We need a talking toy robot in human shape for our electronic range, for children from five up. It should glide, turn and look as if it walks on a hard indoor floor, with its arms swinging along. It listens, talks back and records a short message from a button on its front. It must also answer the infrared remote that we already sell, from in front and from behind. Children will pose the head, elbows, wrists and whole arms, so those must stay where they're put, and an arm that is forced must give way, not break. Plan for 30,000 a year.

With the arms hanging it can be up to 360 mm tall and 170 mm wide, and it has to weigh less than 800 g. I want at least 0.15 m/s in a straight line and an hour and a half of play on a charge. It mustn't tip over on a floor that slopes 5° any way, even in mid-step. Children will bend the legs too, so allow for 30 N pushing forward or back at each ankle. It charges overnight from our standard lead, which has a micro-USB B plug of 6.9 by 1.8 mm. It has to pass EN 71 and EN 62115. The battery may only be reached with a tool, and no loose fastener may be left lying about when it's open.

We're a toy maker with our own toolroom, moulding, spraying, pad printing, welding and hand assembly. Around us are suppliers of stampings, castings, turned parts, springs, rubber, textiles, circuit boards, motors, cells and packaging, so you have a free hand in how it's made.

## Design

**What walking has to mean**

True walking puts the whole weight over one foot at each step. With feet 66 mm apart, an 800 g robot must shift by 33 mm, which takes 7.8 N × 33 mm = 0.26 N m at the hip. It also needs driven hips, knees and ankles, with sensing to stay up. One motor with cranked legs is simpler, but can't steer.

I put a small cart in each foot instead. Both carts together make it glide, opposite ways make it turn, and in turns they swing the legs, which looks like walking. The wheels and rollers stay on the floor, and two motors do everything.

**Keeping the body upright over moving feet**

A foot fixed rigidly to the leg would lift one end: at 12° of stride, 64 mm between wheel and roller gives 13 mm. A free ankle lets the leg fall over. So each leg is a parallelogram. The shell runs from hip to ankle, and a strut runs parallel to it 26 mm behind.

Both parallelograms could still fold the same way, and the body would fall forward. A nylon rocker in the pelvis links the hips, so that one leg goes back as the other goes forward. A peg on each leg ends the stride in a window of the pelvis.

At full stride, the weight above the feet, about 5.2 N, spreads the legs with 5.2 × 110 × sin 12° = 0.12 N m. One preloaded spring closes them. It starts at 7.6 N × 14.5 mm = 0.11 N m on the rocker and reaches about 0.22 N m at the end.

The ankles lie 12 mm behind the hips, so one foot rises by 2 × 12 × sin 12° = 5 mm against the other, and the robot leans 4.3°. The treads are crowned for that. The sole stands 3.8 mm off the floor and keeps about 1.9 mm.

**Force at the floor**

A 130-size motor turns at about 7,000 rpm under load. Three steps of module 0.5 gears give 3.6 × 3.6 × 4 = 51.8 to 1, so the 31 mm wheel makes 135 rpm, or 0.22 m/s.

With half of 700 g on the tyres, each carries 1.7 N and grips with about 1.2 N at a friction of 0.7. Swinging the legs against the spring takes (0.22 − 0.12) / (2 × 0.11) = 0.5 N a foot. Scrubbing the fixed rollers round in a turn takes 1.7 × 0.25 × 64 / 33 = 0.8 N, so the legs first go to the end of their stride. The expected running torque of 25 mN m gives 0.025 / 0.0155 = 1.6 N, so grip is the limit, not the motor.

Stalled, the wheel could see 110 mN m. That is 11 N on the output gear's teeth, or about 11 / (2.4 × 0.5 × 0.3) = 31 MPa. Every mesh pairs acetal with nylon. There are no ball bearings; plain moulded bores suit these loads and speeds. The wheel's axle also has a forked bearing beyond the wheel, so it doesn't overhang.

**Legs that children bend**

A 30 N push at an ankle, 110 mm below the hip, becomes 30 × 110 / 13 = 254 N at the rocker's ball. Its neck is 5.2 by 4.4 mm, 2.5 mm from the ball's centre, and sees 32 MPa. Moist nylon yields at about 45 MPa, so the neck holds. The lever's pegs press on the journal's 1.6 mm ABS wall with 30 × 110 / (11.6 × 4.6 × 1.6) = 39 MPa, close to yield, so that wall must be thicker. If both feet are pushed the same way, its pivot post carries about 510 N, so the post's free end rests on the 4 mm steel hip shaft.

**Arms that swing and can be forced**

Motors in the shoulders would add weight only to repeat the rhythm of the legs. A push rod runs from a pin behind each hip to a crank pin in front of the shoulder, both at 12 mm radius. Each arm therefore swings against its own leg.

Between crank and arm is a ring of 24 notches under a spring. The spring presses with about 10 N at 7.8 mm mean radius on 30° ramps, so it slips at 10 × tan 30° × 7.8 = 45 N mm plus friction, or roughly 0.07 N m in all. An arm of about 42 g held level needs some 0.02 N m. The clutch gives way only fore and aft; stub and collar must still be worked out for a sideways force.

Elbows hold by two squeezed foam washers, wrists by rubber washers gripping the pin, and the neck by a rubber pad squeezed by 1 mm.

**Shells and how they are made**

At 30,000 a year, injection moulding suits every plastic piece. The shells are ABS, mostly with 2 mm walls. Torso, head and pelvis split front from back; legs and forearms split side from side. Each half then draws off its core, and the openings for neck, shoulders and hips lie half in each piece. Most of the shells' screws enter from the back, the inner sides or below. Visor and crown are smoked polycarbonate that passes infrared. Tyres are TPE, stretched over a bead and ribs on the rim. Pins are steel, some made from wire and some bought as dowels, and foam and rubber pads are die cut.

**Power, sound and wires**

Four rechargeable AA cells would weigh over 100 g. A cased lithium polymer cell weighs 30 g and gives 1,300 mAh at up to 3 A. On the move the toy draws about 0.75 A, so 1.3 / 0.75 = 1.7 h. At 280 mA it charges in about five hours.

The slide switch is rated for only 0.1 A, so it works a transistor that cuts the supply. Each motor has its own resettable fuse, which cuts it if it stalls.

Motor leads run through hip journal and leg, whose windows pass a finished plug. Six thin wires pass the neck's 17 mm bore. One infrared receiver looks forward through the visor and one back through the crown. The 28 mm speaker sounds through slots in the back of the head.

**Building and opening it**

Feet, legs, arms and head are built as units. The front torso lies face down and takes disc, buttons and main board, then pelvis front, legs, shoulder clutches and push rods. The pelvis is closed, the head laid in, and the rear torso screwed on. Backpack and cell follow, and the arms go on last.

The battery door has a tab and one necked screw, which a washer keeps on the door. The cell unplugs. Visor, crown, ears and leg caps are glued and don't come off without damage.

**Check against the brief**

- Height and width: met, 325 of 360 mm and 152 of 170 mm. With both hands turned fully outward the width is about 169 mm, which leaves 1 mm for play and tolerance; to be measured. If it's over, the wrists must turn less.
- Mass: about 700 g estimated; to be weighed.
- Speed: 0.22 m/s worked out; to be tested, since it rests on the motor's speed under load.
- Play time: 1.7 h worked out against 1.5 h; to be tested.
- Slope of 5°: with the centre of mass an estimated 146 mm up and midway between wheel and roller, it tips at about 12° fore and aft when it stands. At full stride about 8° is left, sideways and obliquely forward. Both arms level forward shift the centre by 2 × 0.02 / 6.9 = 6 mm, which leaves under 6°. To be tested like that too; if it tips, weight must go lower.
- 30 N at each ankle: worked out only for the rocker's neck and the lever's pegs, whose wall must be thicker. Post, hip shaft, lever screws and stop pegs are to be tested.
- Walking look, turning and arm swing: provided; to be tested on real floors.
- Posing and forced arms: provided, but a forced arm gives way only fore and aft, so stub and collar must be made strong enough for a sideways force. Holding torques, wear and a hard pull on the arm are to be tested.
- Voice and recording: provided; to be tested.
- Remote from front and back: a receiver for each; range to be tested.
- Charging overnight from the standard plug: met, about five hours through a micro-USB B socket for 6.9 by 1.8 mm.
- Battery access: met, by a screw that stays on the door.
- EN 71 and EN 62115: to be tested.
- Volume: all pieces suit 30,000 a year. Not costed.

Weak spots: two motors starting or stalling together can draw 2.5 A in all, above the 2 A rating of the power plugs. The start is soft, but a stall lasts seconds, so the current must be limited or the plugs rated for 3 A. Moves are timed without encoders, so its course drifts; if tests show too much for a straight line, it needs encoders. The small ground clearance rules out carpet.

design.py (build123d, millimetres) builds the pieces and their assembly, and ends with product, the parts list, where each made piece names the folder of its shop programs. Its other words: bodies: what moves as one, the first standing still; joins: how the copies of a body hold; joints: a tree, each at 0 in the pose drawn; stops: copies that meet at the end of a range; loops: pins that close a linkage; couples: gears, screws, belts and cables; followers: pushed along until they touch; rolls: how it runs on the floor; springs: their two ends; cables: drawn only; order: each copy with the way it comes from, and how far; show: about six seconds of the product at work; along: threaded on before the wire is fixed; yearly: how many are made in a year; spec: the ratings, loads, sizes and flows of such a product; drives: what moves each axis; tools: tool points with their payload. Part 1 of 3:

FILE: design.py
"""Zigybot, a toy humanoid that glides and walks on two motorised feet.

x runs to the robot's left, y to its back, z up. Pieces of the left side are modelled, those of the right are their mirror images.
An outline is a list of corners (u, v) or (u, v, radius): (y, z) seen along x, (x, z) along y, (x, y) along z.
A function that takes t gives a body's skin at that depth under its surface.
"""

from functools import cache
from math import acos, asin, atan2, cos, degrees, hypot, pi, radians, sin, sqrt, tan

from build123d import *


# ---------------------------------------------------------------- mouldings and screws
WALL = 2.0
DRAFT = 1.0
PLAY = 0.2
SCREW_D, PILOT_D, CLEAR_D = 2.3, 1.8, 2.7
BOSS_D, WELL_D, WELL_BORE, WELL_FLOOR = 5.0, 7.6, 5.0, 1.6
PEG_D = 2.6

# ---------------------------------------------------------------- axes
HIP = (0, 151)
KNEE = (-2.5, 105)
ANKLE = (12, 41)
STRUT_TOP = (27, 147)
STRUT_FOOT = (STRUT_TOP[0] + ANKLE[0] - HIP[0], STRUT_TOP[1] + ANKLE[1] - HIP[1])
LEG_X = 31
STRIDE = 12
SHOULDER_X, SHOULDER_Z = 55.3, 246
ARM_OUT, UPPER_ARM, FOREARM = 7.7, 50.5, 47
ELBOW_RANGE, WRIST_RANGE, NECK_RANGE = 82, 25, 30
SHOULDER_POSE = {1: 0, -1: 0}
ELBOW_POSE = {1: 28, -1: 72}

# ---------------------------------------------------------------- head
HEAD_R, HEAD_Z = 27.6, 297.4
JAW = [(25.3, 282), (20.2, 268.4)]
NECK_R, NECK_FLANGE_R, NECK_Z = 10.5, 13.5, (259.8, 263.1)
NECK_LUG = (4, 16.5)  # width and reach
VISOR = [(0, 315.3, 40), (19.3, 312, 8), (24.4, 298, 20), (23.2, 283, 6), (9.5, 282.4, 6), (0, 294.6, 2.2)]
GOGGLES = [(0, 311), (13.7, 311), (13.7, 315.6), (20.6, 314, 8), (25.6, 303.5), (34, 303.5), (34, 282), (22, 280.7, 6), (8.6, 279.8, 7), (0, 289.8, 1.6)]
STRAP = [(0, 311.5, 50), (34, 302), (34, 288.5), (0, 303.5, 40)]
VISOR_BACK, CROWN_W, CROWN_Z, CROWN_T = -14.5, 26.8, 310, 1.5
MOUTH_Z, MOUTH = (279.4, 274.7), (9.6, 2.8)
GRILLE_Z, GRILLE = (289.4, 283.3, 277.2), (17, 1.8)
HEAD_SCREWS = [(-16.5, 277.5), (16.5, 277.5), (0, 319.5)]
EAR_X, EAR_Z, EAR_D, EAR_CAP_D = 27.7, 294, 21, 14.6
EYE = (11.5, 299)
RECEIVER = (0, 302.2)  # one on each face of the eye board
FRONT_WINDOW, REAR_WINDOW = ((0, 303), 12, 11), ((8.4, 315.2), 6.2, 7.4)  # for infrared, under visor and crown
EYE_BOARD = (34, 288, 306, -13)  # width, bottom, top, front face
EYE_SCREWS = [(-7, 291.5), (7, 291.5)]
VISOR_PEGS = [(-17.5, 290.5), (17.5, 290.5)]
CROWN_PEGS = [(-8.5, 0), (8.5, 0)]
SPEAKER_D, SPEAKER_Y, SPEAKER_Z = 28, 14.5, 287

# ---------------------------------------------------------------- torso
TORSO_TOP, TORSO_BACK, TORSO_BOTTOM = 265.5, 28, 164.4
TORSO = [(0, 180.5), (39.7, 180.5, 4), (39.7, 228.3, 3), (23, 230), (23, TORSO_TOP, 4), (0, TORSO_TOP)]
WAIST = [(0, TORSO_BOTTOM), (37.4, TORSO_BOTTOM, 1.5), (37.4, 186), (0, 186)]
CHEST_R, CHEST_Y, CHEST_Z = 112, -35.3, 208
FLANK_SHIFT = (10, 2.4)
WAIST_R, WAIST_Y = 95, -24
FLANK_SEAM = [(25.6, 225), (24, 181.5)]
DISC_Z, DISC_D, BEZEL_D = 235.5, 35.4, 42
ACTION, ACTION_D, RING_D, RING_Y = (6.7, 191.3), 9.2, 19, -34.8
RECORD, RECORD_D = (-17.6, 191.3), 7
MIC, MIC_SIZE = (-19.4, 200.5), (6, 5)  # it stands on the main board, at the end of a sound tube
DOTS = [((19.6, 200.5), 2.2), ((19.6, 191), 3)]
VENT_X, VENT, VENT_Z, VENT_PITCH = -30, (9.4, 1.1), 194.8, 2.55
CORNER_VENT = [(28.9, 194), (36, 194), (36, 200.4), (34.4, 200.4), (34.4, 195.6), (31, 195.6)]
BUCKLE = [(0, 164.6), (9, 164.6), (9, 171.5), (23.4, 171.5, 1.5), (23.4, 179.7), (0, 179.7)]
BUCKLE_PEGS = [(-15, 175.5), (15, 175.5)]
CHEST_SCREWS, CHEST_SEAT = [(-30.5, 215), (30.5, 215)], -18
WAIST_SCREWS = [(-29, 173), (29, 173)]
BOARD_Y, BOARD_T = -22, 1.6
MAIN_BOARD = [(0, 184.5), (25, 184.5, 1), (25, 227, 1), (12, 227, 1), (12, 241, 1), (0, 241)]
BOARD_SCREWS = [(-20.5, 213), (20.5, 213), (-6.5, 188.5)]
KEY_H, KEY_TRAVEL = 5, 0.25  # 6 x 6 x 5 tact switch
NECK_PAD, NECK_SQUEEZE = (8, 9.6, 4), 1
CABLE_WINDOW = ((0, 245), 18, 12)  # the plug of the power lead passes it into the battery bay

# ---------------------------------------------------------------- backpack
PACK_FRONT, PACK_BACK, PACK_TOP = TORSO_BACK + WALL, 55, 272.5
PACK_SIDE = [(24.5, 165), (30, 180), (33.8, 219), (34.3, 265.5), (28, PACK_TOP)]
PACK_SCREWS, PACK_SEAT = [(-26, 264), (26, 264), (-19, 172.3), (19, 172.3)], 39
BASE_SCREWS = [(-7, 232), (7, 232), (-22, 192), (22, 192)]
DOOR = [(0, 180), (25.6, 180, 1), (28.3, 219), (28.3, 258.6, 1), (0, 258.6)]
DOOR_SCREW = (0, 172.5)
CAPTIVE_SCREW, RETAINER = (12, 1.6, 6.5), (4.6, 1.7, 0.5)  # the door screw's length, its neck across and along, and the washer on the neck
DOOR_LUG = [(-4, 168.5, 2), (4, 168.5, 2), (4, 186.5, 1), (-4, 186.5, 1)]
BAY, BAY_FLOOR = [(0, 184), (22, 184, 2), (24, 219), (24, 253, 2), (0, 253)], 40
CELL, CELL_Z = (36, 9, 54), 211.3  # 703450 cell in a hard case, with its protection board
CELL_PAD = (16, 24, 6)  # soft foam, squeezed by a quarter
TANK_X, TANK_R, TANK_Z, TANK_STRAP = 9.6, 6, (194, 229), (209, 218)
HOSE_ARC, HOSE_BEADS = [(15, 245), (20.5, 226), (22, 206)], 15
SWITCH_X, USB_X, LAMP_X = 10.4, -10.3, -16.6
POWER_BOARD = (42, 33.5, 52.9, 261.6)  # width, front edge, rear edge, underside
PANELS = {"upper": (238, 32, 19), "lower": (200.5, 25, 19), "top": (0, 26.6, 20)}  # middle, length, depth
DOOR_TAB = (14, 256, 260.6)  # width, root and tip
DOOR_Y = PACK_BACK + 0.4
TANK_PEGS = [TANK_Z[0] + 6, TANK_Z[1] - 6]
HOSE_PEGS = [HOSE_ARC[0], (HOSE_ARC[2][0], 199.5)]
SWITCH_THROW, KNOB_Z = 2, 2.35  # of the slide switch; its knob stands so high over the board

# ---------------------------------------------------------------- arms
BALL_R, BALL_FLAT = 20, -14.3
LENS_D, LENS_RISE = 25.6, 42
LENS_SEAT = 9.9  # from the middle of the ball
COLLAR_D, COLLAR_X = 30, (19, 40.7)
STUB_D, STUB_KEY, STUB_SQUARE = 12, (10, 6.4), 12.2
CRANK_X, CRANK_R, DETENTS = (14.3, 16.8), 12, 24
CRANK_PIN_OVER = 1.7  # past the push rod, more than the arm's end float
DETENT_R, DETENT_H, DETENT_RAMP = (6.6, 9), 0.5, 30
DETENT_LIFT = 0.8  # from the end of its sleeve to the spring washer
WASHER_X, SPRING_WASHER = 25, (20, 10.5, 2)
CUFF = [(-10, -15), (14.3, -10.5), (15.7, -17.5), (-8.7, -22)]
BICEPS = [(-7, -17.5), (13.6, -14), (16.5, -35.7), (-2.2, -35.7)]
CUFF_DEPTH, BICEPS_DEPTH = 12.5, 10.9
DRUM_R, DRUM_W = 14.5, 10
ARM_SCREWS = [(6.5, -28.5), (ARM_OUT, -UPPER_ARM - 8.6)]
ELBOW_STOP_R, ELBOW_STOP_D = 9.5, 3.8
ELBOW_WASHER, WASHER_SEAT = (14.2, 7.2, 2), 6.35
FOREARM_BULGE = [(8.5, -3), (13, -21), (7.2, -41.5)]
FOREARM_SCREW = (0, -28)
WRIST_R, WRIST_W, WRIST_PIN_D = 6.5, 8, 2.5
WRIST_GAP, WRIST_WASHER = 0.5, (9.8, 2.2, 2)
WRIST_EAR = (4.5, 3.7)  # radius and thickness
WRIST_STOP = (7, 4.4)  # its width, and how far its flanks pass from the pin
PALM, BACK_X, HEEL_X = [(0, -7), (10, -7, 5), (15.5, -15, 8), (15.5, -34, 5), (0, -34)], 10.6, -6.4
BACK_END = -26  # where the fingers come out from under the back of the hand
FINGER_R, FINGER_PITCH, KNUCKLE_Z, CURL_R = 3.9, 7.3, -28.5, 5.5
FINGER_LENGTHS = (12.4, 13, 12, 10.5)  # with the wrist straight, the hand passes the thigh by 3
PALM_SCREW, PALM_SEAT, PALM_PEG = (1.5, -20), 2.4, (9, -15)
THUMB, THUMB_R, THUMB_CURL, THUMB_LEAN, THUMB_ARC = (-9.4, -14.6), 3.3, 8.4, 52, 84
THUMB_BALL, THUMB_SPIGOT = 4.6, (5, 3.6)
CHEEK_X = DRUM_W / 2 + 0.35
FINGERS = [(k - 1.5) * FINGER_PITCH for k in range(4)]
DETENT_X = (CRANK_X[1] + 0.05, 19)
STUB_STEP = WASHER_X + SPRING_WASHER[2]
DETENT_SPRING = (15, 0.9, WASHER_X - DETENT_X[1], 14.5, 2)  # diameter, wire, fitted and free length, working coils; it presses with 10 N

# ---------------------------------------------------------------- pelvis
PELVIS = [(0, 128.6, 60), (19.5, 132, 3), (19.5, 178), (0, 178)]
PELVIS_Y = (-20, 22)
PELVIS_SCREWS = [(-6, 165), (6, 165)]
BAR_SCREWS, BAR_SEAT = [(-6, STRUT_TOP[1]), (6, STRUT_TOP[1])], 19.4
BAR_PEGS, BAR_PEG_D = [(-14, STRUT_TOP[1]), (14, STRUT_TOP[1])], 3.6
BAR_BRACKET = [(19.7, 147), (24.4, 147), (24.4, 153.3), (35, 153.3, 1), (31, 163.8, 1), (19.7, 163.8)]
JOURNAL_D, HIP_SHAFT = 20, (4, 84)
LEVER_X, LEVER_SCREWS = (14.3, 16.9), [(-3.4, 146), (3.4, 146)]
LEVER_PEGS, LEVER_PEG_D = [(-5.8, HIP[1]), (5.8, HIP[1])], 4.6
FORK_X, FORK = 11.5, (-16, -9.2, 9.2)  # inner face; tip, root of the slot and half height
PLUG_WINDOW = ((0, 156.5), 6.2, 4.9)  # through journal and lever, for a JST PH plug of 5.8 x 4.5
HIP_STOP_R, HIP_STOP = 14.8, (6, 4.4)  # a peg under the journal
ROCKER_Y, ROCKER_ARM, ROCKER_BALL, ROCKER_PIVOT_D, ROCKER_T = -13, 14, 7, 10, 4.4
ROCKER_SWING = degrees(asin(-ROCKER_Y * tan(radians(STRIDE)) / ROCKER_ARM))
SPRING_Z, SPRING_X, PRONG = 136.5, 6, (3, 2.4)  # axis and ends of the centring spring, section of the prongs that push it
PRONG_R = hypot(SPRING_X, HIP[1] - SPRING_Z)
ROD_X, ROD_PIN_D, KEEPER_Z = (11.9, 14.1), 4.6, 236.5
ROD_LENGTH = hypot(2 * CRANK_R, SHOULDER_Z - HIP[1])
BAR_END, PIVOT_D = 24.6, 3
CENTRING_SPRING = (6.5, 0.7, 2 * SPRING_X, 14.5, 4)  # the same five sizes as for the detent spring

# ---------------------------------------------------------------- legs
THIGH = [(0, 164.3, 14), (-20.5, 159.6, 11), (-20.5, 130, 60), (-15.5, 96, 6), (5, 96, 6), (6.5, 114, 14), (16.5, 136, 24), (16.5, 160.6, 10)]
SHIN = [(-13, 109, 2), (-17.8, 105, 2.5), (-18.2, 96, 2), (-5, 43.6, 1), (14, 44.5), (35, 49.5, 2), (3, 109, 2)]
THIGH_X, THIGH_STEP = (15, 47), (20.3, 126)
SHIN_X = {-1: (14.6, 10.2), 1: (47.5, 49.5)}  # side faces at the knee and at the ankle
LEG_SCREW = (-11, 139)
ANKLE_D, BARREL_R, EAR_R = 8, 7.5, 11
KNEE_CAP_D, HIP_CAP_D, CAP_PEG_D = 15.6, 20, 4.1
HOSE_LINE, HOSE_D = [(27.3, 141), (24.3, 124), (16, 108)], 9.6
BLADE = (6.8, 3.2, 5.4)  # the strut's upper part: its reach before and behind the hose's line, and its thickness
STRUT_TUBE = [(9.8, 105), (20, 110), (34, 77), (24.5, 71)]
CALF = [(17, 84, 2), (23, 89, 3), (41.5, 73, 3), (49.5, 44.8, 2), (32, 44.8, 2)]
STRUT_SCREW = (34.5, 64)
EAR_FACES = {1: (48.9, 53.2), -1: (11, 5.6)}
LEG_SEATS = [(KNEE, 36), (ANKLE, 36), (LEG_SCREW, 35)]
CAP_SEATS = [(HIP, THIGH_X[1], 4.7), (KNEE, SHIN_X[1][0] + 0.6, 3.7), (ANKLE, EAR_FACES[1][1], 6)]  # place, face, depth

# ---------------------------------------------------------------- feet
FOOT_X = 33
FOOT_PROFILE = [(-38.7, 13), (-32, 28), (-18, 35.5), (1, 41.3), (50, 42), (63.5, 20)]
FOOT_PLATE = (11.3, 13)
RIM = [(-45, 18.6), (12, 21), (24, 28.8), (72, 25.2)]
SOLE_Z, FLOOR_Z = 3.8, 5.6  # it clears the floor by 1.9 when the robot leans at full stride
SOLE_CREASE = [(10, -39.5, 2.5), (51.5, -39.5, 6.5), (61.5, 22, 2.5), (59.5, 65.5, 2.5), (7, 65.5, 2.5), (7, 22, 2.5)]
CREASE_Z, CREASE_RISE = 16.5, 3
SOLE_TABS, SOLE_RAIL = [(-24, -11, 12), (38, 52, 14)], (7.4, 9.6)  # front, rear and top of each tab; bottom and top of the rail between them
HEEL_SLOTS, HEEL_PITCH = 5, 5.5
HEEL_LIP = (15, 1.4)  # where it starts, and its thickness
HEEL_SCREWS, HEEL_SEAT = [(FOOT_X - 12, 56.5), (FOOT_X + 12, 56.5)], 18
DRIVE_SCREWS, DRIVE_SEAT = [(FOOT_X, -11.2), (FOOT_X, 20.2)], 22  # through sole and gear case into the cover
TOE_SCREW = (-26.5, 24.4)
WHEEL_Y, WHEEL_D, WHEEL_W, TYRE_T = 40, 31, 10, 3  # the tyres carry half of the weight, so that they can scrub the rollers round in a turn
CROWN_DROP, BEAD, RIM_RIBS, TYRE_STRETCH = 0.6, (0.8, 2.6), 16, 0.5  # of the treads; height and width of the bead on the rim
ROLLER_Y, ROLLER_D, ROLLER_W = -24, 14, 12
AXLE_D, WHEEL_AXLE_D = 2, 3
PINION_BORE, GEAR_BORE, OUTPUT_BORE = AXLE_D - 0.05, AXLE_D + 0.1, WHEEL_AXLE_D - 0.08
OUTER_BEARING = (8.6, 11.6)  # of the wheel's axle, from the middle of the foot
MODULE, PINION, GEAR, OUTPUT, SHIFT = 0.5, 10, 36, 40, 0.3
GEAR_W, LAYERS = 2.4, (-17.5, -14.7, -11.9)  # from the middle of the foot
CASE_X = (-19.3, -17.8, -9, -7.5)  # faces of the gear case's walls
WHEEL = (WHEEL_Y, WHEEL_D / 2)
LAST_MESH, MESH = MODULE * (PINION + OUTPUT) / 2, MODULE * (PINION + GEAR) / 2
SECOND = (WHEEL_Y - LAST_MESH, WHEEL[1])
FIRST = (SECOND[0] - MESH, WHEEL[1])
MOTOR = (FIRST[0] - MESH, WHEEL[1])
RATIO = (GEAR / PINION) ** 2 * OUTPUT / PINION
MOTOR_CAN, MOTOR_BOSS, MOTOR_SHAFT = 25, 27.3, (28.6, 9.4)  # FA-130: can, rear boss and shaft end behind the front face, and the shaft before it
MOTOR_RPM, WHEEL_TORQUE = 7000, (0.025, 0.11)  # torque running and stalled, in N m
CASE = [(5, FLOOR_Z), (50, FLOOR_Z), (52.3, 10, 3), (52.3, 21, 6), (45, 27.8, 6), (15.5, 27.8, 6), (-0.8, 19.5, 3), (-0.8, 11, 3)]
CASE_SCREWS = [(-9.8, 10), (32.7, 26.6)]
CASE_PARTING = CASE_X[2]

# ---------------------------------------------------------------- pins (diameter, length, head) and the places of the plugs on their boards
WHEEL_AXLE, PIVOT_PIN, WRIST_PIN = (WHEEL_AXLE_D, 31), (PIVOT_D, 20, 5.4, 1.2), (WRIST_PIN_D, 16.5, 4.2, 0.9)
WRIST_UPSET = (3.4, 0.6)  # the end of the wrist pin, riveted after fitting
MAIN_ORIGIN = 210  # the height of the main board's origin
EYE_ORIGIN = (EYE_BOARD[1] + EYE_BOARD[2]) / 2
MAIN_PLUGS = {"power": (0, 16), "left motor": (11, -8), "right motor": (-11, -8), "speaker": (0, 2)}
HEAD_PLUG, EYE_PLUG = (0, 25), (0, -1.2)
POWER_PLUGS, SWITCH_Y = {"cell": (-4.5, 10), "out": (4.5, 10)}, POWER_BOARD[2] - 3.8
PLUG_TOP = 8


# ================================================================ features
def spot(axis, h, u, v):
    """The point (u, v) of an outline that lies at h along the axis."""
    return Vector(*{"x": (h, u, v), "y": (u, h, v), "z": (u, v, h)}[axis])


def both(half):
    """An outline from its half, which starts and ends on the middle line. A corner there without a radius is no corner."""
    right = [p for p in half if p[0] or len(p) > 2]
    return right + [(-p[0], *p[1:]) for p in reversed(right) if p[0]]


def oblong(at, w, h, r=0.0):
    return [(at[0] + a * w / 2, at[1] + b * h / 2, r) for a, b in ((-1, -1), (1, -1), (1, 1), (-1, 1))]


def span(u0, u1, v0, v1, r=0.0):
    return oblong(((u0 + u1) / 2, (v0 + v1) / 2), abs(u1 - u0), abs(v1 - v0), r)


def stroke(a, b, w, r=0.0):
    """The outline of a bar of width w from a to b."""
    n = Vector(a[1] - b[1], b[0] - a[0]).normalized() * w / 2
    return [(p[0] + s * n.X, p[1] + s * n.Y, r) for p, s in ((a, 1), (a, -1), (b, -1), (b, 1))]


def inset(outline, by):
    """The outline with its edges moved inward, all alike or each by its own amount."""
    count = len(outline)
    by = by if isinstance(by, (list, tuple)) else [by] * count
    points = [Vector(p[0], p[1]) for p in outline]
    hand = 1 if sum(points[i - 1].cross(points[i]).Z for i in range(count)) > 0 else -1
    moved = []
    for i, p in enumerate(points):
        a, b = (p - points[i - 1]).normalized(), (points[(i + 1) % count] - p).normalized()
        turn = a.cross(b).Z
        q = p + (b * by[i - 1] - a * by[i]) * (hand / turn)
        r = outline[i][2] if len(outline[i]) > 2 else 0
        moved.append((q.X, q.Y, max(r - min(by[i - 1], by[i]) * (1 if turn * hand > 0 else -1), 0.3) if r else 0))
    return moved


def contour(axis, h, outline):
    """The outline as a wire of lines and corner arcs."""
    points, corners, edges = [spot(axis, h, *p[:2]) for p in outline], [], []
    for i, p in enumerate(points):
        r = outline[i][2] if len(outline[i]) > 2 else 0
        a, b = (points[i - 1] - p).normalized(), (points[(i + 1) % len(points)] - p).normalized()
        half = acos(a.dot(b)) / 2
        corners.append((p + a * (r / tan(half)), p + (a + b).normalized() * (r / sin(half) - r), p + b * (r / tan(half))) if r else (p,))
    for before, corner in zip(corners[-1:] + corners, corners):
        if (corner[0] - before[-1]).length > 1e-5:
            edges.append(Edge.make_line(before[-1], corner[0]))
        if len(corner) > 1:
            edges.append(Edge.make_three_point_arc(*corner))
    return Wire(edges)


def stack(axis, *levels):
    """A ruled loft through outlines, each given with its place along the axis."""
    return Solid.make_loft([contour(axis, h, outline) for h, outline in levels], ruled=True)


def prism(axis, outline, h0, h1, draft=DRAFT):
    """The outline at h0, extruded to h1 and narrowing by the draft."""
    if not draft:
        return Solid.extrude(Face(contour(axis, h0, outline)), spot(axis, h1 - h0, 0, 0))
    return stack(axis, (h0, outline), (h1, inset(outline, abs(h1 - h0) * tan(radians(draft)))))


def spun(axis, at, profile):
    """A profile of corners (r, h) or (r, h, radius), revolved about the axis through a point."""
    home = spot(axis, 0, *at)
    flat = Face(contour("y", 0, profile))
    return Solid.revolve(flat, 360, Axis.Z).moved(Plane(home, x_dir=spot(axis, 0, 0, 1) if axis != "z" else (1, 0, 0), z_dir=spot(axis, 1, 0, 0)).location)


def post(axis, at, d, h0, h1, draft=0.6):
    """A round post or hole of diameter d at h0, narrowing toward h1 by the draft."""
    return spun(axis, at, [(0, h0), (d / 2, h0), (d / 2 - abs(h1 - h0) * tan(radians(draft)), h1), (0, h1)])


def globe(centre, r, poles=(0, 0, 1), seam=(0, 1, 0)):
    return Solid.make_sphere(r).moved(Plane(centre, x_dir=seam, z_dir=poles).location)


def beyond(axis, h, way):
    """All that lies past h along the axis."""
    return prism(axis, span(-400, 400, -400, 400), h, h + way * 400, 0)


def past(point, normal, t=0.0):
    """All that lies outside a plane, which is moved inward by t."""
    plane = Plane(Vector(point) - Vector(normal).normalized() * t, z_dir=normal)
    return Solid.make_box(600, 600, 300).moved(plane.location * Pos(-300, -300, 0))


def solid(shapes):
    """The result of a boolean as one shape."""
    found = list(shapes.solids())
    return found[0] if len(found) == 1 else Compound(found)


def common(a, *others):
    for b in others:
        a = solid(a & b)
    return a


def less(a, *others):
    return solid(a.cut(*others))


def fused(a, *others):
    return solid(a.fuse(*others))


def soften(body, r, where=lambda centre: True):
    """Rounds the body's creases."""
    sides = {}
    for face in body.faces():
        for edge in face.edges():
            sides.setdefault(edge, []).append(face)
    creases = [e for e, f in sides.items() if len(f) == 2 and where(e @ 0.5) and f[0].normal_at(e @ 0.5).dot(f[1].normal_at(e @ 0.5)) < 0.99]
    return solid(body.fillet(r, creases))


def cushion(axis, outline, h0, h1, edge, t=0.0):
    """A drafted block from the parting at h0 to h1, with a round edge there. Under the surface it runs on past the parting."""
    way = 1 if h1 > h0 else -1
    block = prism(axis, inset(outline, t), h0 - way * bool(t), h1 - way * t)
    return soften(block, edge - t, lambda c: abs(c.dot(spot(axis, 1, 0, 0)) - h1 + way * t) < 0.01) if edge - t > 0.2 else block


def join(*shapes):
    add([s for shape in shapes for s in shape.solids()])


def cut(*shapes):
    add([s for shape in shapes for s in shape.solids()], mode=Mode.SUBTRACT)


def boss(axis, at, seat, way, length=30, d=BOSS_D):
    """A screw boss from its seat toward the wall that it stands on."""
    return post(axis, at, d, seat, seat + way * length, -0.6)


def pilot(axis, at, seat, way, depth=18):
    """The drafted hole for a tapping screw, with a lead-in."""
    r = PILOT_D / 2
    return spun(axis, at, [(0, seat - way), (1.2, seat - way), (1.2, seat), (r, seat + way * 0.3), (r - depth * tan(radians(0.55)), seat + way * depth), (0, seat + way * depth)])


def well(axis, at, seat, way, length=50, socket=1.0):
    """The tube in which a screw's head is sunk; it reaches over the boss by the socket."""
    return post(axis, at, WELL_D, seat - way * socket, seat + way * length, -0.6)


def well_bore(axis, at, seat, way, length=52, socket=1.0):
    floor, r = seat + way * WELL_FLOOR, WELL_BORE / 2
    mouth = [(0, seat - way * 1.1), (2.8, seat - way * 1.1), (2.6, seat), (CLEAR_D / 2, seat)] if socket else [(0, seat - way * 0.1), (CLEAR_D / 2, seat - way * 0.1)]
    return spun(axis, at, [*mouth, (CLEAR_D / 2, floor), (r, floor), (r + length * tan(radians(0.6)), floor + way * length), (0, floor + way * length)])


def within(skin, axis, h, way, *features, t=1.3):
    """Bosses, ribs and blind holes, ended inside the wall that they run into."""
    outside = less(beyond(axis, h, way), skin(t))
    return [less(f, outside) for f in features]


def opposite(part):
    """The mirror image, for the right side."""
    return mirror(part, Plane.YZ)


# ================================================================ head
@cache
def skull(t=0.0):
    """Dome and jaw, with the neck and its flange. Faces that lie along the pull are coned."""
    r, (cheek, chin), (low, high) = HEAD_R - t, JAW, NECK_Z
    neck = [(12, 267.8), (12, TORSO_TOP + 0.3), (NECK_R, TORSO_TOP + 0.2), (NECK_R, high), (NECK_FLANGE_R, high - 0.25), (NECK_FLANGE_R, low + 0.4), (7, low), (0, low)]
    if t:
        neck = [(NECK_R - t, 267.7 + abs(t)), (NECK_R - t, low - 1), (0, low - 1)]
    corners = [(cheek[0] - t, cheek[1] + 0.3 * t), (chin[0] - 0.7 * t, chin[1] + t), *neck, (0, HEAD_Z + r)]
    with BuildPart() as head:
        with BuildSketch(Plane.XZ):
            with BuildLine():
                RadiusArc((0, HEAD_Z + r), (r, HEAD_Z), r)
                TangentArc((r, HEAD_Z), corners[0], tangent=(0, -1))
                Polyline(corners)
            make_face()
        revolve(axis=Axis.Z)
    return head.part.solid()


def ear_flats():
    return [spun("x", (0, EAR_Z), [(0, s * (EAR_X - 0.1)), (14, s * (EAR_X - 0.9)), (14, s * 40), (0, s * 40)]) for s in (1, -1)]


def head_openings():
    """Half holes at the parting, for the ear caps and the crown's pegs."""
    return [post("x", (0, EAR_Z), BOSS_D + 0.1, s * 22, s * 30, 0) for s in (1, -1)] + [post("z", p, PEG_D + 0.1, 317, 324, 0) for p in CROWN_PEGS]


def crown_bed(way, t=0.0):
    """The recess in which the crown lies flush, grown by t."""
    return less(prism("y", inset(span(-CROWN_W / 2, CROWN_W / 2, CROWN_Z - 0.1, 335), -t), -way * bool(t), way * 32, -0.6), skull(CROWN_T + t))


def head_room(way, t):
    return less(skull(t), crown_bed(way, 0.8 * t))


def make_head_front():
    with BuildPart() as head:
        join(common(skull(), beyond("y", 0, -1)))
        goggles = common(skull(-1.2), prism("y", both(GOGGLES), 0, -32))
        join(less(goggles, prism("y", inset(both(VISOR), -0.15), -8, -32, -DRAFT)))
        join(prism("y", span(-NECK_LUG[0] / 2, NECK_LUG[0] / 2, NECK_Z[0] + 0.6, NECK_Z[1] - 0.5), -12, -NECK_LUG[1], 0.6))  # stop lug
        cut(head_room(-1, WALL), *ear_flats())
        for s in (1, -1):
            for line in (((s * 20.5, 278.5), (s * 13.5, 269.8)), ((s * 16.5, 278), (s * 11, 271))):
                cut(less(prism("y", stroke(*line, 1.1), -8, -30, -DRAFT), skull(0.4)))
        seats = [(p, 0) for p in HEAD_SCREWS] + [(p, EYE_BOARD[3]) for p in EYE_SCREWS]
        join(*within(skull, "y", -0.5, -1, *(boss("y", p, y, -1) for p, y in seats)))
        cut(*within(skull, "y", -0.5, -1, *(pilot("y", p, y, -1, 8.5) for p, y in seats), t=1.1), crown_bed(-1))
        cut(*(prism("y", oblong((0, z), *MOUTH, MOUTH[1] / 2), -17, -30, -DRAFT) for z in MOUTH_Z))
        cut(*(post("y", (s * EYE[0], EYE[1]), 8, -17, -30, -1) for s in (1, -1)), prism("y", oblong(*FRONT_WINDOW, 1.5), -19, -30, -DRAFT))  # behind the visor
        cut(*(post("y", p, PEG_D + 0.1, -14, -30, -0.6) for p in VISOR_PEGS), *head_openings())
    return head.part


def rear_windows():
    (x, z), w, h = REAR_WINDOW
    return [prism("y", oblong((s * x, z), w, h, 1.5), 2, 30, -0.6) for s in (1, -1)]


def make_head_rear():
    with BuildPart() as head:
        join(common(skull(), beyond("y", 0, 1)), common(skull(-1.2), prism("y", both(STRAP), 0, 32)))
        cut(head_room(1, WALL), *ear_flats())
        cut(less(prism("y", both([(0, 273.5), (11, 273.5, 2), (14, 294.5, 4), (0, 294.5)]), 12, 30, -DRAFT), skull(0.4)))
        r, y = SPEAKER_D / 2, SPEAKER_Y
        seat = spun("y", (0, SPEAKER_Z), [(r + 0.15, y - 2), (r + 1.5, y - 2), (r + 1.8, 30), (r - 1.5, 30), (r - 1.2, y), (r + 0.1, y)])
        join(*within(skull, "y", 0.5, 1, seat, *(well("y", p, 0, 1, 30, bool(p[0])) for p in HEAD_SCREWS)))
        cut(*(well_bore("y", p, 0, 1, socket=p[0]) for p in HEAD_SCREWS), crown_bed(1), *head_openings())
        cut(*(prism("y", oblong((0, z), *GRILLE, GRILLE[1] / 2), y - 0.1, 30, -0.5) for z in GRILLE_Z), *rear_windows())
    return head.part


def make_visor():
    with BuildPart() as visor:
        join(common(skull(-1.7), prism("y", both(VISOR), -8, -32), beyond("y", VISOR_BACK, -1)))
        cut(skull(-0.05))
        join(*(common(post("y", p, PEG_D - 0.1, -16.5, -30, -0.6), skull(-0.8)) for p in VISOR_PEGS))
    return visor.part


def make_crown():
    """Its front end lies under the visor."""
    with BuildPart() as crown:
        join(common(skull(0.05), prism("z", oblong((0, 0), CROWN_W - 0.1, 60), CROWN_Z, 330)))
        cut(skull(CROWN_T - 0.05))
        join(*(common(post("z", p, PEG_D - 0.1, 320, 330, -0.6), skull(0.8)) for p in CROWN_PEGS))
        cut(prism("z", span(-2.8, 2.8, 11.2, 19.6, 2.8), 310, 330, -DRAFT))  # over the top screw
    return crown.part


def make_ear_ring():
    r = EAR_D / 2
    with BuildPart() as ring:
        with BuildSketch(Plane.XZ) as section:
            Polygon((BOSS_D / 2 + 0.15, 0), (r, 0), (r - 0.2, 2.3), (EAR_CAP_D / 2 + 0.2, 2.3), (EAR_CAP_D / 2 + 0.1, 1.3), (BOSS_D / 2 + 0.15, 1.3), align=None)
            fillet(section.vertices().group_by(Axis.Y)[-1].sort_by(Axis.X)[-1], 1.2)
        revolve(axis=Axis.Z)
    return ring.part


def make_ear_cap():
    r = EAR_CAP_D / 2
    with BuildPart() as cap:
        with BuildSketch(Plane.XZ):
            with BuildLine():
                Polyline((0, 4), (0, 2.9), (PILOT_D / 2, 2.9), (PILOT_D / 2, -2.9), (BOSS_D / 2 - 0.1, -2.9), (BOSS_D / 2, 1.3), (r, 1.3), (r - 0.05, 2.5))
                TangentArc((0, 4), (r - 0.05, 2.5), tangent=(1, 0))
            make_face()
        revolve(axis=Axis.Z)
        with PolarLocations(4.2, 7), Locations((0, 0, 3.1)):
            Sphere(0.95)
    return cap.part


# ================================================================ torso
@cache
def chest(t=0.0):
    """The ball that the breast and belly are part of."""
    return globe((0, CHEST_Y + CHEST_R, CHEST_Z), CHEST_R - t)


@cache
def waist_round(t=0.0):
    return post("z", (0, WAIST_Y + WAIST_R), 2 * (WAIST_R - t), 150, 200, 0)


@cache
def torso_front(t=0.0):
    flanks = [globe((-s * FLANK_SHIFT[0], CHEST_Y + CHEST_R - FLANK_SHIFT[1], CHEST_Z), CHEST_R - t) for s in (1, -1)]
    body = common(prism("y", inset(both(TORSO), t), bool(t), -40), chest(t), *flanks)
    body = body if t else soften(soften(body, 2.2, lambda c: c.Y < -15 and c.Z < 229.5), 2.2, lambda c: c.Y < -15 and c.Z > 231)
    body = less(body, *(common(past((s * 23, -30, 231.5), (s, -0.9, 0.47), t), beyond("z", 230.4, 1)) for s in (1, -1)))
    body = less(body, *(common(past((s * 23, -31.6, 223.5), (s * 0.15, -0.58, 0.8), t), past((s * 23, 0, 0), (s, -0.018, 0), t)) for s in (1, -1)))  # bevels under the shoulders
    waist = common(prism("y", inset(both(WAIST), t), bool(t), -30), waist_round(t))
    corners = [past((s * 37.1, -10.5, 0), (s, -0.55, 0), t) for s in (1, -1)]
    return fused(body, less(waist, *corners))


@cache
def torso_rear(t=0.0):
    outline, back = inset(both(TORSO), t), TORSO_BACK - t
    body = prism("y", outline, -bool(t), back)
    body = less(body, *(past((s * 39.5, 20, 0), (s, 0.7, 0), t) for s in (1, -1)), past((0, 22, TORSO_TOP), (0, 0.5, 1), t))
    waist = less(prism("y", inset(both(WAIST), t), -bool(t), back - 1), *(past((s * 37.2, 20, 0), (s, 0.7, 0), t) for s in (1, -1)))
    return fused(body, waist)


def torso_openings(t=0.0):
    """For neck, collars and pelvis; all are open to the parting."""
    neck = post("z", (0, 0), 2 * (NECK_R + PLAY + t), 262, 267, 0)
    collars = [post("x", (0, SHOULDER_Z), COLLAR_D + 2 * (0.15 + t), s * 20, s * 24.5, 0) for s in (1, -1)]
    hips = [prism("z", inset([(-19.8, 0), (-19.3, PELVIS_Y[0] - PLAY), (19.3, PELVIS_Y[0] - PLAY), (19.8, 0), (19.3, PELVIS_Y[1] + PLAY), (-19.3, PELVIS_Y[1] + PLAY)], -t), 163, 167.5, 0)]
    return [neck, *collars, *hips]


def relief(outline, height):
    """A raised panel on the belly."""
    return common(prism("y", outline, -26, -40), chest(-height))


def collar_plates(way):
    """They hold the collars' flanges against the side walls; the front ones let the chest disc pass."""
    inner, outer = COLLAR_X[0] - 1.8, COLLAR_X[0] - PLAY
    foot = [(outer, 253), (inner, 253)] if way < 0 else [(outer, 229), (22, 229), (22, 227.2), (inner, 227.2)]
    plates = [prism("y", [(s * x, z) for x, z in [(inner, 264.6), (outer, 264.6), *foot]], 0, way * 32, -0.5) for s in (1, -1)]
    return [less(plate, post("x", (0, SHOULDER_Z), 24.8, -25, 25, 0)) for plate in plates]


def pelvis_ribs(way):
    """They bear on the top of the pelvis, so that it can't rock on its ears."""
    start, top = (-16, 183.5) if way < 0 else (17, 186)
    return [prism("y", span(s * 16.7, s * 18.3, PELVIS[-1][1], top), start, way * 32, -0.5) for s in (1, -1)]


def make_torso_front():
    mic_face = BOARD_Y - MIC_SIZE[1]
    with BuildPart() as shell:
        join(torso_front())
        join(relief(span(-18.2, 18.2, 206, 228, 1), 0.6), relief(span(-12, 12.4, 184.5, 205.6, 3), 1.0))
        join(relief(span(-8.2, 8.6, 202, 212.6, 2.5), 1.3), relief(span(-9.6, 9, 188.5, 204, 1.5), 1.7))
        join(common(post("y", (0, DISC_Z), BEZEL_D, -22, -40, 2), chest(-1.5)), post("y", ACTION, RING_D - 0.4, -31, RING_Y))
        join(*(common(post("y", (x, 209.4), 4.4, -30, -40, 2), chest(-2)) for x in (-4.8, 5.2)))
        cut(*(less(post("y", (x, 209.4), 2, -30, -40, -2), chest(-1.4)) for x in (-4.8, 5.2)))
        cut(*(less(prism("y", stroke(*((s * x, z) for x, z in FLANK_SEAM), 0.8), -20, -40, -DRAFT), torso_front(0.4)) for s in (1, -1)))
        cut(torso_front(WALL), post("y", ACTION, RING_D + 0.3, RING_Y, -40, -1))
        stop = NECK_LUG[1] * sin(radians(NECK_RANGE)) + (NECK_LUG[0] / 2 - 0.04) * cos(radians(NECK_RANGE))
        inner = [prism("y", span(s * stop, s * (stop + 1.8), NECK_Z[0], 264.2), -11, -26, -0.5) for s in (1, -1)]  # neck stops
        inner += [post("y", ACTION, 15, -30.4, -36, -0.6), post("y", RECORD, 10.6, -29.4, -36, -0.6), post("y", MIC, 9, mic_face + 1.4, -36, -0.6)]
        seats = [(p, CHEST_SEAT) for p in CHEST_SCREWS] + [(p, -1.8) for p in WAIST_SCREWS] + [(p, BOARD_Y) for p in BOARD_SCREWS]
        join(*within(torso_front, "y", 0, -1, *inner, *collar_plates(-1), *pelvis_ribs(-1), *(boss("y", p, y, -1) for p, y in seats)))
        cut(*within(torso_front, "y", 0, -1, *(pilot("y", p, y, -1, 20) for p, y in seats), t=1.1))
        cut(post("y", (0, DISC_Z), DISC_D + 0.2, -20, -40, -0.6), post("y", ACTION, 12.5, -29, -40, -0.6), post("y", RECORD, RECORD_D + 0.4, -28, -40, -0.6))
        cut(post("y", MIC, 4.8, mic_face, -40, -0.6), post("y", MIC, MIC_SIZE[0] + 0.4, mic_face - PLAY, -24, -0.6), *(post("y", p, d, -28, -40, -0.6) for p, d in DOTS))
        cut(*(prism("y", oblong((VENT_X, VENT_Z + k * VENT_PITCH), *VENT), -23, -36, -0.6) for k in range(6)), prism("y", CORNER_VENT, -22, -36, -0.6))
        cut(*(post("y", p, PEG_D + 0.1, -18, -26, 0) for p in BUCKLE_PEGS), *torso_openings())
    return shell.part


def make_torso_rear():
    w, length, h = NECK_PAD
    with BuildPart() as shell:
        join(torso_rear())
        cut(torso_rear(WALL))
        pocket = prism("y", span(-w / 2 - 1.5, w / 2 + 1.5, 257.6, 264.2), 15, 30, -0.5)  # for the neck's friction pad
        wells = [well("y", p, CHEST_SEAT, 1) for p in CHEST_SCREWS] + [well("y", p, 1.8, 1, socket=0) for p in WAIST_SCREWS]
        keepers = [rod_keeper(s, 0.5 - CRANK_R, KEEPER_Z, 5) for s in (1, -1)]
        keepers += [less(prism("y", span(s * 4, s * 10.5, KEEPER_Z - 0.55, KEEPER_Z + 0.55), -8, 30, -0.5), past((s * 10.4, -8, 0), (-s, -0.14, 0))) for s in (1, -1)]  # gussets
        join(*within(torso_rear, "y", 0, 1, pocket, *keepers, *collar_plates(1), *pelvis_ribs(1), *wells, *(boss("y", p, TORSO_BACK - 8, 1) for p in BASE_SCREWS)))
        cut(prism("y", span(-w / 2, w / 2, 259.1, 259.1 + h), NECK_FLANGE_R - NECK_SQUEEZE + length, 14, -0.5))
        cut(*(well_bore("y", p, CHEST_SEAT, 1) for p in CHEST_SCREWS), *(well_bore("y", p, 1.8, 1, socket=0) for p in WAIST_SCREWS))
        cut(*(pilot("y", p, TORSO_BACK, -1, 9) for p in BASE_SCREWS), prism("y", oblong(*CABLE_WINDOW, 2), 24, 30, 0), *torso_openings())
    return shell.part


def make_chest_disc():
    with BuildPart() as disc:
        join(common(post("y", (0, DISC_Z), DISC_D, -20, -40), chest(-1.3)))
        join(common(post("y", (0, DISC_Z), DISC_D + 3, -20, -40), chest(WALL + 0.05)))  # flange
        cut(chest(WALL + 1.3), common(post("y", (0, DISC_Z), DISC_D - 3.4, -20, -40), chest(0.5)))
    return disc.part


def make_button_ring():
    r, bore = RING_D / 2, ACTION_D / 2 + PLAY
    with BuildPart() as ring:
        join(spun("z", (0, 0), [(bore, -4.4), (6.1, -4.4), (6.2, 0), (r, 0), (r - 0.15, 2.6, 2), (bore + 0.15, 2.6, 1.4)]))
    return ring.part


def button(d, face, flange):
    """A hollow key with a flange and a stem. Its origin is the stem's tip."""
    r = d / 2
    with BuildPart() as key:
        join(spun("z", (0, 0), [(0, 0), (1, 0), (1.1, face - 1.5), (r - 1.3, face - 1.5), (r - 1.15, flange - 1.3), (r + 1.2, flange - 1.3), (r + 1.2, flange), (r, flange), (r - 0.1, face, 1), (0, face)]))
    return key.part


def make_action_button():
    return button(ACTION_D, 10.4, 3)


def make_record_button():
    return button(RECORD_D, 7.4, 2)


def make_buckle():
    with BuildPart() as buckle:
        join(common(prism("y", both(BUCKLE), -19, -28), waist_round(-1.4)))
        cut(waist_round(-0.05))
        join(*(post("y", p, PEG_D, -23.4, -20.8, 0) for p in BUCKLE_PEGS))
    return buckle.part


def make_neck_pad():
    with BuildPart() as pad:
        with BuildSketch():
            Rectangle(*NECK_PAD[:2])
        extrude(amount=NECK_PAD[2])
    return pad.part


# ================================================================ backpack
PACK = both([(0, PACK_SIDE[0][1]), *((x, z, 5.5) for x, z in PACK_SIDE), (0, PACK_TOP)])


@cache
def pack(t=0.0):
    outline = inset(PACK, t)
    return stack("y", (PACK_FRONT - bool(t), outline), (PACK_BACK - 3.5 - 0.4 * t, inset(outline, 0.4)), (PACK_BACK - t, inset(outline, 3 - 0.6 * t)))


def pack_hollows(t=0.0):
    """The door's recess, the seat of its lug, the notch for a fingernail and the cell's bay, grown by t."""
    recess = prism("y", inset(both(DOOR), -PLAY - t), PACK_BACK - 1.6 - t, 60, -DRAFT)
    lug = prism("y", inset(DOOR_LUG, -0.3 - t), PACK_BACK - 3.6 - t, 60, -DRAFT)
    nail = prism("y", inset(span(-6.3, 6.3, 176.4, 181), -t), PACK_BACK - 2.6 - t, 60, -DRAFT)
    return [recess, lug, nail, prism("y", inset(both(BAY), -t), BAY_FLOOR - t, 60, -DRAFT)]


def panel_place(name, s=1):
    """Where a dark panel lies: its z points out of the backpack, its y to the back."""
    if name == "top":
        return Pos(0, PACK_FRONT, PACK_TOP) * Rot(-DRAFT, 0, 0)
    (x0, z0), (x1, z1) = PACK_SIDE[2:4] if name == "upper" else PACK_SIDE[1:3]
    z, lean = PANELS[name][0], degrees(atan2(x1 - x0, z1 - z0))
    return Pos(s * (x0 + (x1 - x0) * (z - z0) / (z1 - z0)), PACK_FRONT, z) * Rot(0, s * (90 + lean), 0) * Rot(-DRAFT, 0, 0)


def panel_outline(name):
    _, length, depth = PANELS[name]
    return both([(0, 0.2), (length / 2, 0.2), (length / 2 - (0.4 if name == "top" else 2.5), depth, 2), (0, depth)])


PANEL_PLACES = [("top", 1), *((name, s) for name in ("upper", "lower") for s in (1, -1))]


def panel_notches(t=0.0):
    return [prism("z", inset(panel_outline(name), [-1 if k == 3 else -0.1 - t for k in range(4)]), -3, 1, 0).moved(panel_place(name, s)) for name, s in PANEL_PLACES]


def pack_corners(t=0.0):
    """The steps in the top, over the two upper screws."""
    return [prism("y", inset(span(s * 22, s * 40, 269.2, 280), -t), 45 - t, 60, -DRAFT) for s in (1, -1)]


def plug_way():
    """The opening in the bay's floor and top, through which both plugs go up into the switch board."""
    (_, z), w, h = CABLE_WINDOW
    return prism("y", span(-w / 2, w / 2, z - h / 2 + 1.4, 256, 0.8), 37, 49.6)

def tab_slot():
    w, _, tip = DOOR_TAB
    return [prism("y", span(-w / 2 - 0.3, w / 2 + 0.3, 251, 258.75), 49.5, 54, 0), prism("y", span(-w / 2 - 0.3, w / 2 + 0.3, 257, tip + 0.3), 49.5, PACK_BACK - WALL, 0)]


def make_backpack():
    width, _, rear, under = POWER_BOARD
    seat, (length, _, neck) = PACK_BACK - 3.6, CAPTIVE_SCREW
    with BuildPart() as shell:
        join(soften(pack(), 1.5, lambda c: c.Y > PACK_BACK - 4))
        cut(*pack_corners(), less(pack(WALL), *pack_hollows(1.8), *pack_corners(WALL)))
        rails = [prism("y", span(s * (width / 2 - 1.5), s * (width / 2 + 2), under - 1.6, under + 3.2), 36, 54, -0.5) for s in (1, -1)]  # for the switch board
        join(*within(pack, "y", PACK_FRONT, 1, *rails, *(well("y", p, PACK_SEAT, 1, 20) for p in PACK_SCREWS), boss("y", DOOR_SCREW, 40, 1, d=5.4)))
        join(*(post("y", p, WELL_D + 0.4, PACK_BACK - 1, PACK_BACK + 0.6, 10) for p in PACK_SCREWS[2:]))
        cut(*pack_corners(), *pack_hollows(), *(well_bore("y", p, PACK_SEAT, 1) for p in PACK_SCREWS), *panel_notches())
        thread = seat + 2.2 - neck
        cut(post("y", DOOR_SCREW, RETAINER[0] + 0.3, seat, seat - RETAINER[2] - 0.1, 0), post("y", DOOR_SCREW, CLEAR_D, seat, thread + 0.3), pilot("y", DOOR_SCREW, thread + 0.3, -1, length - neck + 2))
        cut(prism("y", span(-width / 2 - PLAY, width / 2 + PLAY, under - 0.15, under + BOARD_T + 0.15), rear + 0.1, 35, -0.5))
        cradle = oblong((0, CELL_Z), CELL[0] + 0.6, CELL[2] + 0.6)
        join(less(prism("y", inset(cradle, [0.5, -1.3, -1.3, -1.3]), BAY_FLOOR - 0.5, BAY_FLOOR + 4), prism("y", cradle, BAY_FLOOR - 1, BAY_FLOOR + 5, -DRAFT)))
        cut(plug_way(), *tab_slot())
        cut(prism("y", oblong((SWITCH_X, under + BOARD_T + KNOB_Z), 9.4, 4.6), 52, 57, -DRAFT), prism("y", oblong((USB_X, 264.5), 8.8, 3.8, 0.8), 52, 57, -DRAFT), post("y", (LAMP_X, 264.8), 1.6, 52, 57, 0))
    return shell.part


def make_pack_base():
    with BuildPart() as base:
        join(prism("y", PACK, PACK_FRONT, TORSO_BACK))
        join(*(post("y", p, BOSS_D, PACK_SEAT, PACK_FRONT - 1, -0.6) for p in PACK_SCREWS))
        join(*(prism("y", span(x - 0.8, x + 0.8, 260, 265), PACK_FRONT - 1, POWER_BOARD[1] - 0.1, 0) for x in (-17, 17)))  # they hold the switch board in
        cut(*(pilot("y", p, PACK_SEAT, -1, 9.6) for p in PACK_SCREWS), *(post("y", p, CLEAR_D, 27, 31, 0) for p in BASE_SCREWS), prism("y", oblong(*CABLE_WINDOW, 2), 27, 31, 0))
    return base.part


def panel(name):
    outline = panel_outline(name)
    with BuildPart() as plate:
        join(prism("z", outline, -WALL - 0.1, 0.3))
        join(prism("z", inset(outline, [-1.2, -0.4, -1.2, 0]), -WALL - 1.5, -WALL - 0.1))  # flange
    return plate.part


def make_top_panel():
    return panel("top")


def make_upper_panel():
    return panel("upper")


def make_lower_panel():
    return panel("lower")


def make_door():
    with BuildPart() as door:
        join(prism("y", both(DOOR), PACK_BACK - 1.6, DOOR_Y))
        join(prism("y", DOOR_LUG, PACK_BACK - 3.6, PACK_BACK - 1.4, 0))
        for s in (1, -1):
            bracket = [(s * 5.5, 247.3, 0.5), (s * 15, 247.3, 0.5), (s * 17, 254, 0.5), (s * 7.2, 254, 0.5)]
            join(prism("y", bracket, DOOR_Y - 0.5, DOOR_Y + 1.1, 8), post("y", (s * 11.3, 250.6), 4, DOOR_Y, DOOR_Y + 1.8, 10))
            join(prism("y", span(s * 8.4, s * 10.8, 230.5, 239.4), DOOR_Y - 0.5, DOOR_Y + 1.2, 8), prism("z", [(s * TANK_X + x, DOOR_Y + y) for x, y in both([(0, -0.5), (3, -0.5), (2.9, 1.2), (1.3, 2.8), (0, 2.8)])], 229.3, 232.3, 0))
        join(prism("y", span(-10, 10, 237, 239.2), DOOR_Y - 0.5, DOOR_Y + 1.1, 8), post("y", (0, 243.8), 7, DOOR_Y - 0.5, DOOR_Y + 1.3, 15), prism("y", span(-3, 3, 232, 235), DOOR_Y - 0.5, DOOR_Y + 0.9, 8))
        join(prism("y", span(-1, 1, TANK_STRAP[1], 233), DOOR_Y - 0.5, DOOR_Y + 0.5, 8))
        cut(prism("y", span(-5.2, 5.2, 248, 250.4), 52, 58, 0), post("y", DOOR_SCREW, CLEAR_D, 50, 56, 0))
        w, root, tip = DOOR_TAB
        join(prism("x", [(53.8, root), (53.8, 258.4), (52.85, 258.4), (52.85, tip), (51.3, tip), (51.3, root)], -w / 2, w / 2, 0))
        pegs = [(s * TANK_X, z) for s in (1, -1) for z in TANK_PEGS] + [(s * x, z) for s in (1, -1) for x, z in HOSE_PEGS]
        cut(*(post("y", p, PEG_D + 0.1, 52, 57, 0) for p in pegs))
    return door.part


def tank_body(t=0.0):
    low, high = TANK_Z
    return spun("z", (0, 0), [(0, low + t), (TANK_R - t, low + t + 0.3, 2.5 - t), (TANK_R - t, high - t - 0.3, 3.5 - t), (0, high - t)])


def make_tank():
    with BuildPart() as tank:
        join(common(tank_body(), beyond("y", 0, 1)))
        cut(tank_body(1.6))
        join(*(post("y", (0, z), PEG_D - 0.1, -1.8, TANK_R - 1, -0.6) for z in TANK_PEGS))
    return tank.part


def make_tank_strap():
    low, high = TANK_STRAP
    with BuildPart() as strap:
        join(*(common(post("z", (s * TANK_X, 0), 2 * TANK_R + 2.1, low - 1, high + 1, 0), prism("y", span(-20, 20, low, high), 0, 9)) for s in (1, -1)))
        join(prism("y", span(-5, 5, low + 1, high - 1), 0, 1.4))
        cut(*(post("z", (s * TANK_X, 0), 2 * TANK_R + 0.1, low - 1, high + 1, 0) for s in (1, -1)))
    return strap.part


@cache
def make_left_pack_hose():
    line = Edge.make_three_point_arc(*((x, 0.4, z) for x, z in HOSE_ARC))
    with BuildPart() as hose:
        join(*(globe(line @ (k / (HOSE_BEADS - 1)), 2, poles=(1, 0, 0), seam=(0, -1, 0)) for k in range(HOSE_BEADS)))
        grooves = [corner for k in range(5) for corner in ((2.7, 195.9 + 1.6 * k), (2.35, 196.3 + 1.6 * k), (2.7, 196.7 + 1.6 * k))]
        join(spun("z", (HOSE_ARC[2][0], 0), [(0, 194), (2.7, 194.2, 0.6), *grooves, (2.7, 204.8, 0.6), (0, 205)]))
        cut(beyond("y", 0, -1))
        join(*(post("y", p, PEG_D, 0.5, -1.8, 0) for p in HOSE_PEGS))
    return hose.part


def make_right_pack_hose():
    return opposite(make_left_pack_hose())


def make_slider():
    """It sits on the switch's knob, and its flange shuts the slot. Its origin is the switch's."""
    with BuildPart() as slider:
        join(prism("y", oblong((0, KNOB_Z), 12.4, 4.4), 2.4, 3.7, 0), prism("y", oblong((0, KNOB_Z), 5.4, 4.2, 0.6), 3.7, 7.6))
        cut(prism("y", oblong((0, KNOB_Z), 2.2, 2.2), 2.4, 6.3, 0.6), *(prism("z", [(x, 7.25), (x + 0.45, 7.7), (x - 0.45, 7.7)], 0, 5, 0) for x in (-1.3, 0, 1.3)))
    return slider.part


def make_cell_pad():
    with BuildPart() as pad:
        with BuildSketch():
            Rectangle(*CELL_PAD[:2])
        extrude(amount=CELL_PAD[2])
    return pad.part


# ================================================================ arms: the origin of ball and upper arm is the ball's centre
LENS_PLACE = Rot(0, 90 - LENS_RISE, 0)


@cache
def ball(t=0.0):
    flat = spun("x", (0, 0), [(0, BALL_FLAT + t), (16, BALL_FLAT + t + 0.8), (16, -30), (0, -30)])
    return less(globe((0, 0, 0), BALL_R - t, poles=(1, 0, 0), seam=(0, 0, -1)), flat)


def cuff(way, t=0.0):
    return cushion("y", [(*p, 3.1) for p in CUFF], 0, way * CUFF_DEPTH, 2.8, t)


def diamond(across):
    reach = across / sqrt(2)
    return [(reach, 0), (0, reach), (-reach, 0), (0, -reach)]


def ball_openings(way):
    """For the lens, the stub's square and the upper arm."""
    return [post("z", (0, 0), LENS_D + 0.3, 11.5, 22, 0).moved(LENS_PLACE), prism("x", diamond(STUB_SQUARE + PLAY), -16, -11, 0), cuff(way, -0.15)]


@cache
def ball_half(way):
    with BuildPart() as half:
        join(common(ball(), beyond("y", 0, way)))
        cut(ball(WALL), *ball_openings(way))
        rib = prism("y", span(-2, 2, LENS_SEAT - 1.8, LENS_SEAT - 0.2), way * 9, way * 22, -0.5).moved(LENS_PLACE)  # behind the lens
        gusset = prism("y", oblong((0, 0), 14, 1.2), way * 2.1, way * 22, -0.5)  # the boss carries the arm
        join(*within(ball, "y", way, way, rib, gusset, well("y", (0, 0), 2.9, 1) if way > 0 else boss("y", (0, 0), 2.9, -1)))
        cut(well_bore("y", (0, 0), 2.9, 1) if way > 0 else pilot("y", (0, 0), 2.9, -1, 20))
    return half.part


def make_left_ball_front():
    return ball_half(-1)


def make_left_ball_rear():
    return ball_half(1)


def make_right_ball_front():
    return opposite(ball_half(-1))


def make_right_ball_rear():
    return opposite(ball_half(1))


def make_lens():
    r, dome = LENS_D / 2, BALL_R + 0.3
    with BuildPart() as lens:
        join(common(globe((0, 0, 0), dome), post("z", (0, 0), LENS_D, LENS_SEAT, 22)), post("z", (0, 0), LENS_D + 2.4, LENS_SEAT, LENS_SEAT + 1.2, 0))
        cut(common(globe((0, 0, 0), dome - 1.7), post("z", (0, 0), LENS_D - 3.2, LENS_SEAT - 1, 22)))
        dimples = [p.position for p in HexLocations(1.05, 15, 15).local_locations if p.position.length < r - 1.2]
        cut(*(spun("z", (p.X, p.Y), [(0, sqrt(dome**2 - p.length**2) - 0.65), (1, sqrt(dome**2 - p.length**2) + 0.3), (1, 23), (0, 23)]) for p in dimples))
    return lens.part


def drum(t=0.0):
    """The elbow's drum; its sides are coned for draft."""
    w, r = DRUM_W / 2 - t, DRUM_R - t
    return spun("x", (0, -UPPER_ARM), [(0, ARM_OUT - w - 0.25), (r, ARM_OUT - w + 0.25, 0 if t else 0.8), (r, ARM_OUT + w - 0.25, 0 if t else 0.8), (0, ARM_OUT + w + 0.25)])


@cache
def upper_arm(way, t=0.0):
    biceps = less(cushion("y", [(*p, 4) for p in [*BICEPS[:2], (17.6, -44), (-0.1, -44)]], 0, way * BICEPS_DEPTH, 3.5, t), past((0, 0, BICEPS[2][1]), (0, 0.02 * way, -1), t))
    neck = prism("y", oblong((ARM_OUT, -37), DRUM_W - 0.8 - 2 * t, 12), -way * bool(t), way * (8.5 - t))
    return fused(cuff(way, t), biceps, common(drum(t), beyond("y", -way * bool(t), way)), neck)


def drum_openings():
    """The elbow's bore, and the windows in which the forearm's stop pegs swing."""
    reach = ELBOW_STOP_R * sin(radians(ELBOW_RANGE / 2)) + ELBOW_STOP_D / 2 + 0.03
    window = [(y, z - UPPER_ARM) for y, z in both([(0, 5.1), (reach, 5.1), (reach, 9.2), (3, 11.7), (0, 11.7)])]
    return [post("x", (0, -UPPER_ARM), WELL_D + 0.5, ARM_OUT - 6, ARM_OUT + 6, 0), *(prism("x", window, ARM_OUT + s * 2.4, ARM_OUT + s * 6, 0) for s in (1, -1))]


@cache
def upper_arm_half(way):
    skin = lambda t: upper_arm(way, t)
    with BuildPart() as half:
        join(skin(0.0), prism("y", [(-7, -15.4), (11, -12), (4.4, 4.8, 3), (-4.4, 4.8, 3)], 0, way * 1.85, 0))  # tongue on the ball's boss
        cut(skin(1.7), post("y", (0, 0), BOSS_D + 0.3, -2, 2, 0))
        if way > 0:
            join(*within(skin, "y", 0, 1, well("y", ARM_SCREWS[0], 0, 1), post("y", ARM_SCREWS[1], 7.4, 0, 16, -0.6), t=1.1))
            cut(well_bore("y", ARM_SCREWS[0], 0, 1), well_bore("y", ARM_SCREWS[1], 0, 1, socket=0))
        else:
            join(*within(skin, "y", 0, -1, boss("y", ARM_SCREWS[0], 0, -1), boss("y", ARM_SCREWS[1], 0, -1, d=7.4), t=1.1))
            cut(*(pilot("y", p, 0, -1, 9.4) for p in ARM_SCREWS))
        cut(*drum_openings())
    return half.part


def make_left_upper_arm_front():
    return upper_arm_half(-1)


def make_left_upper_arm_rear():
    return upper_arm_half(1)
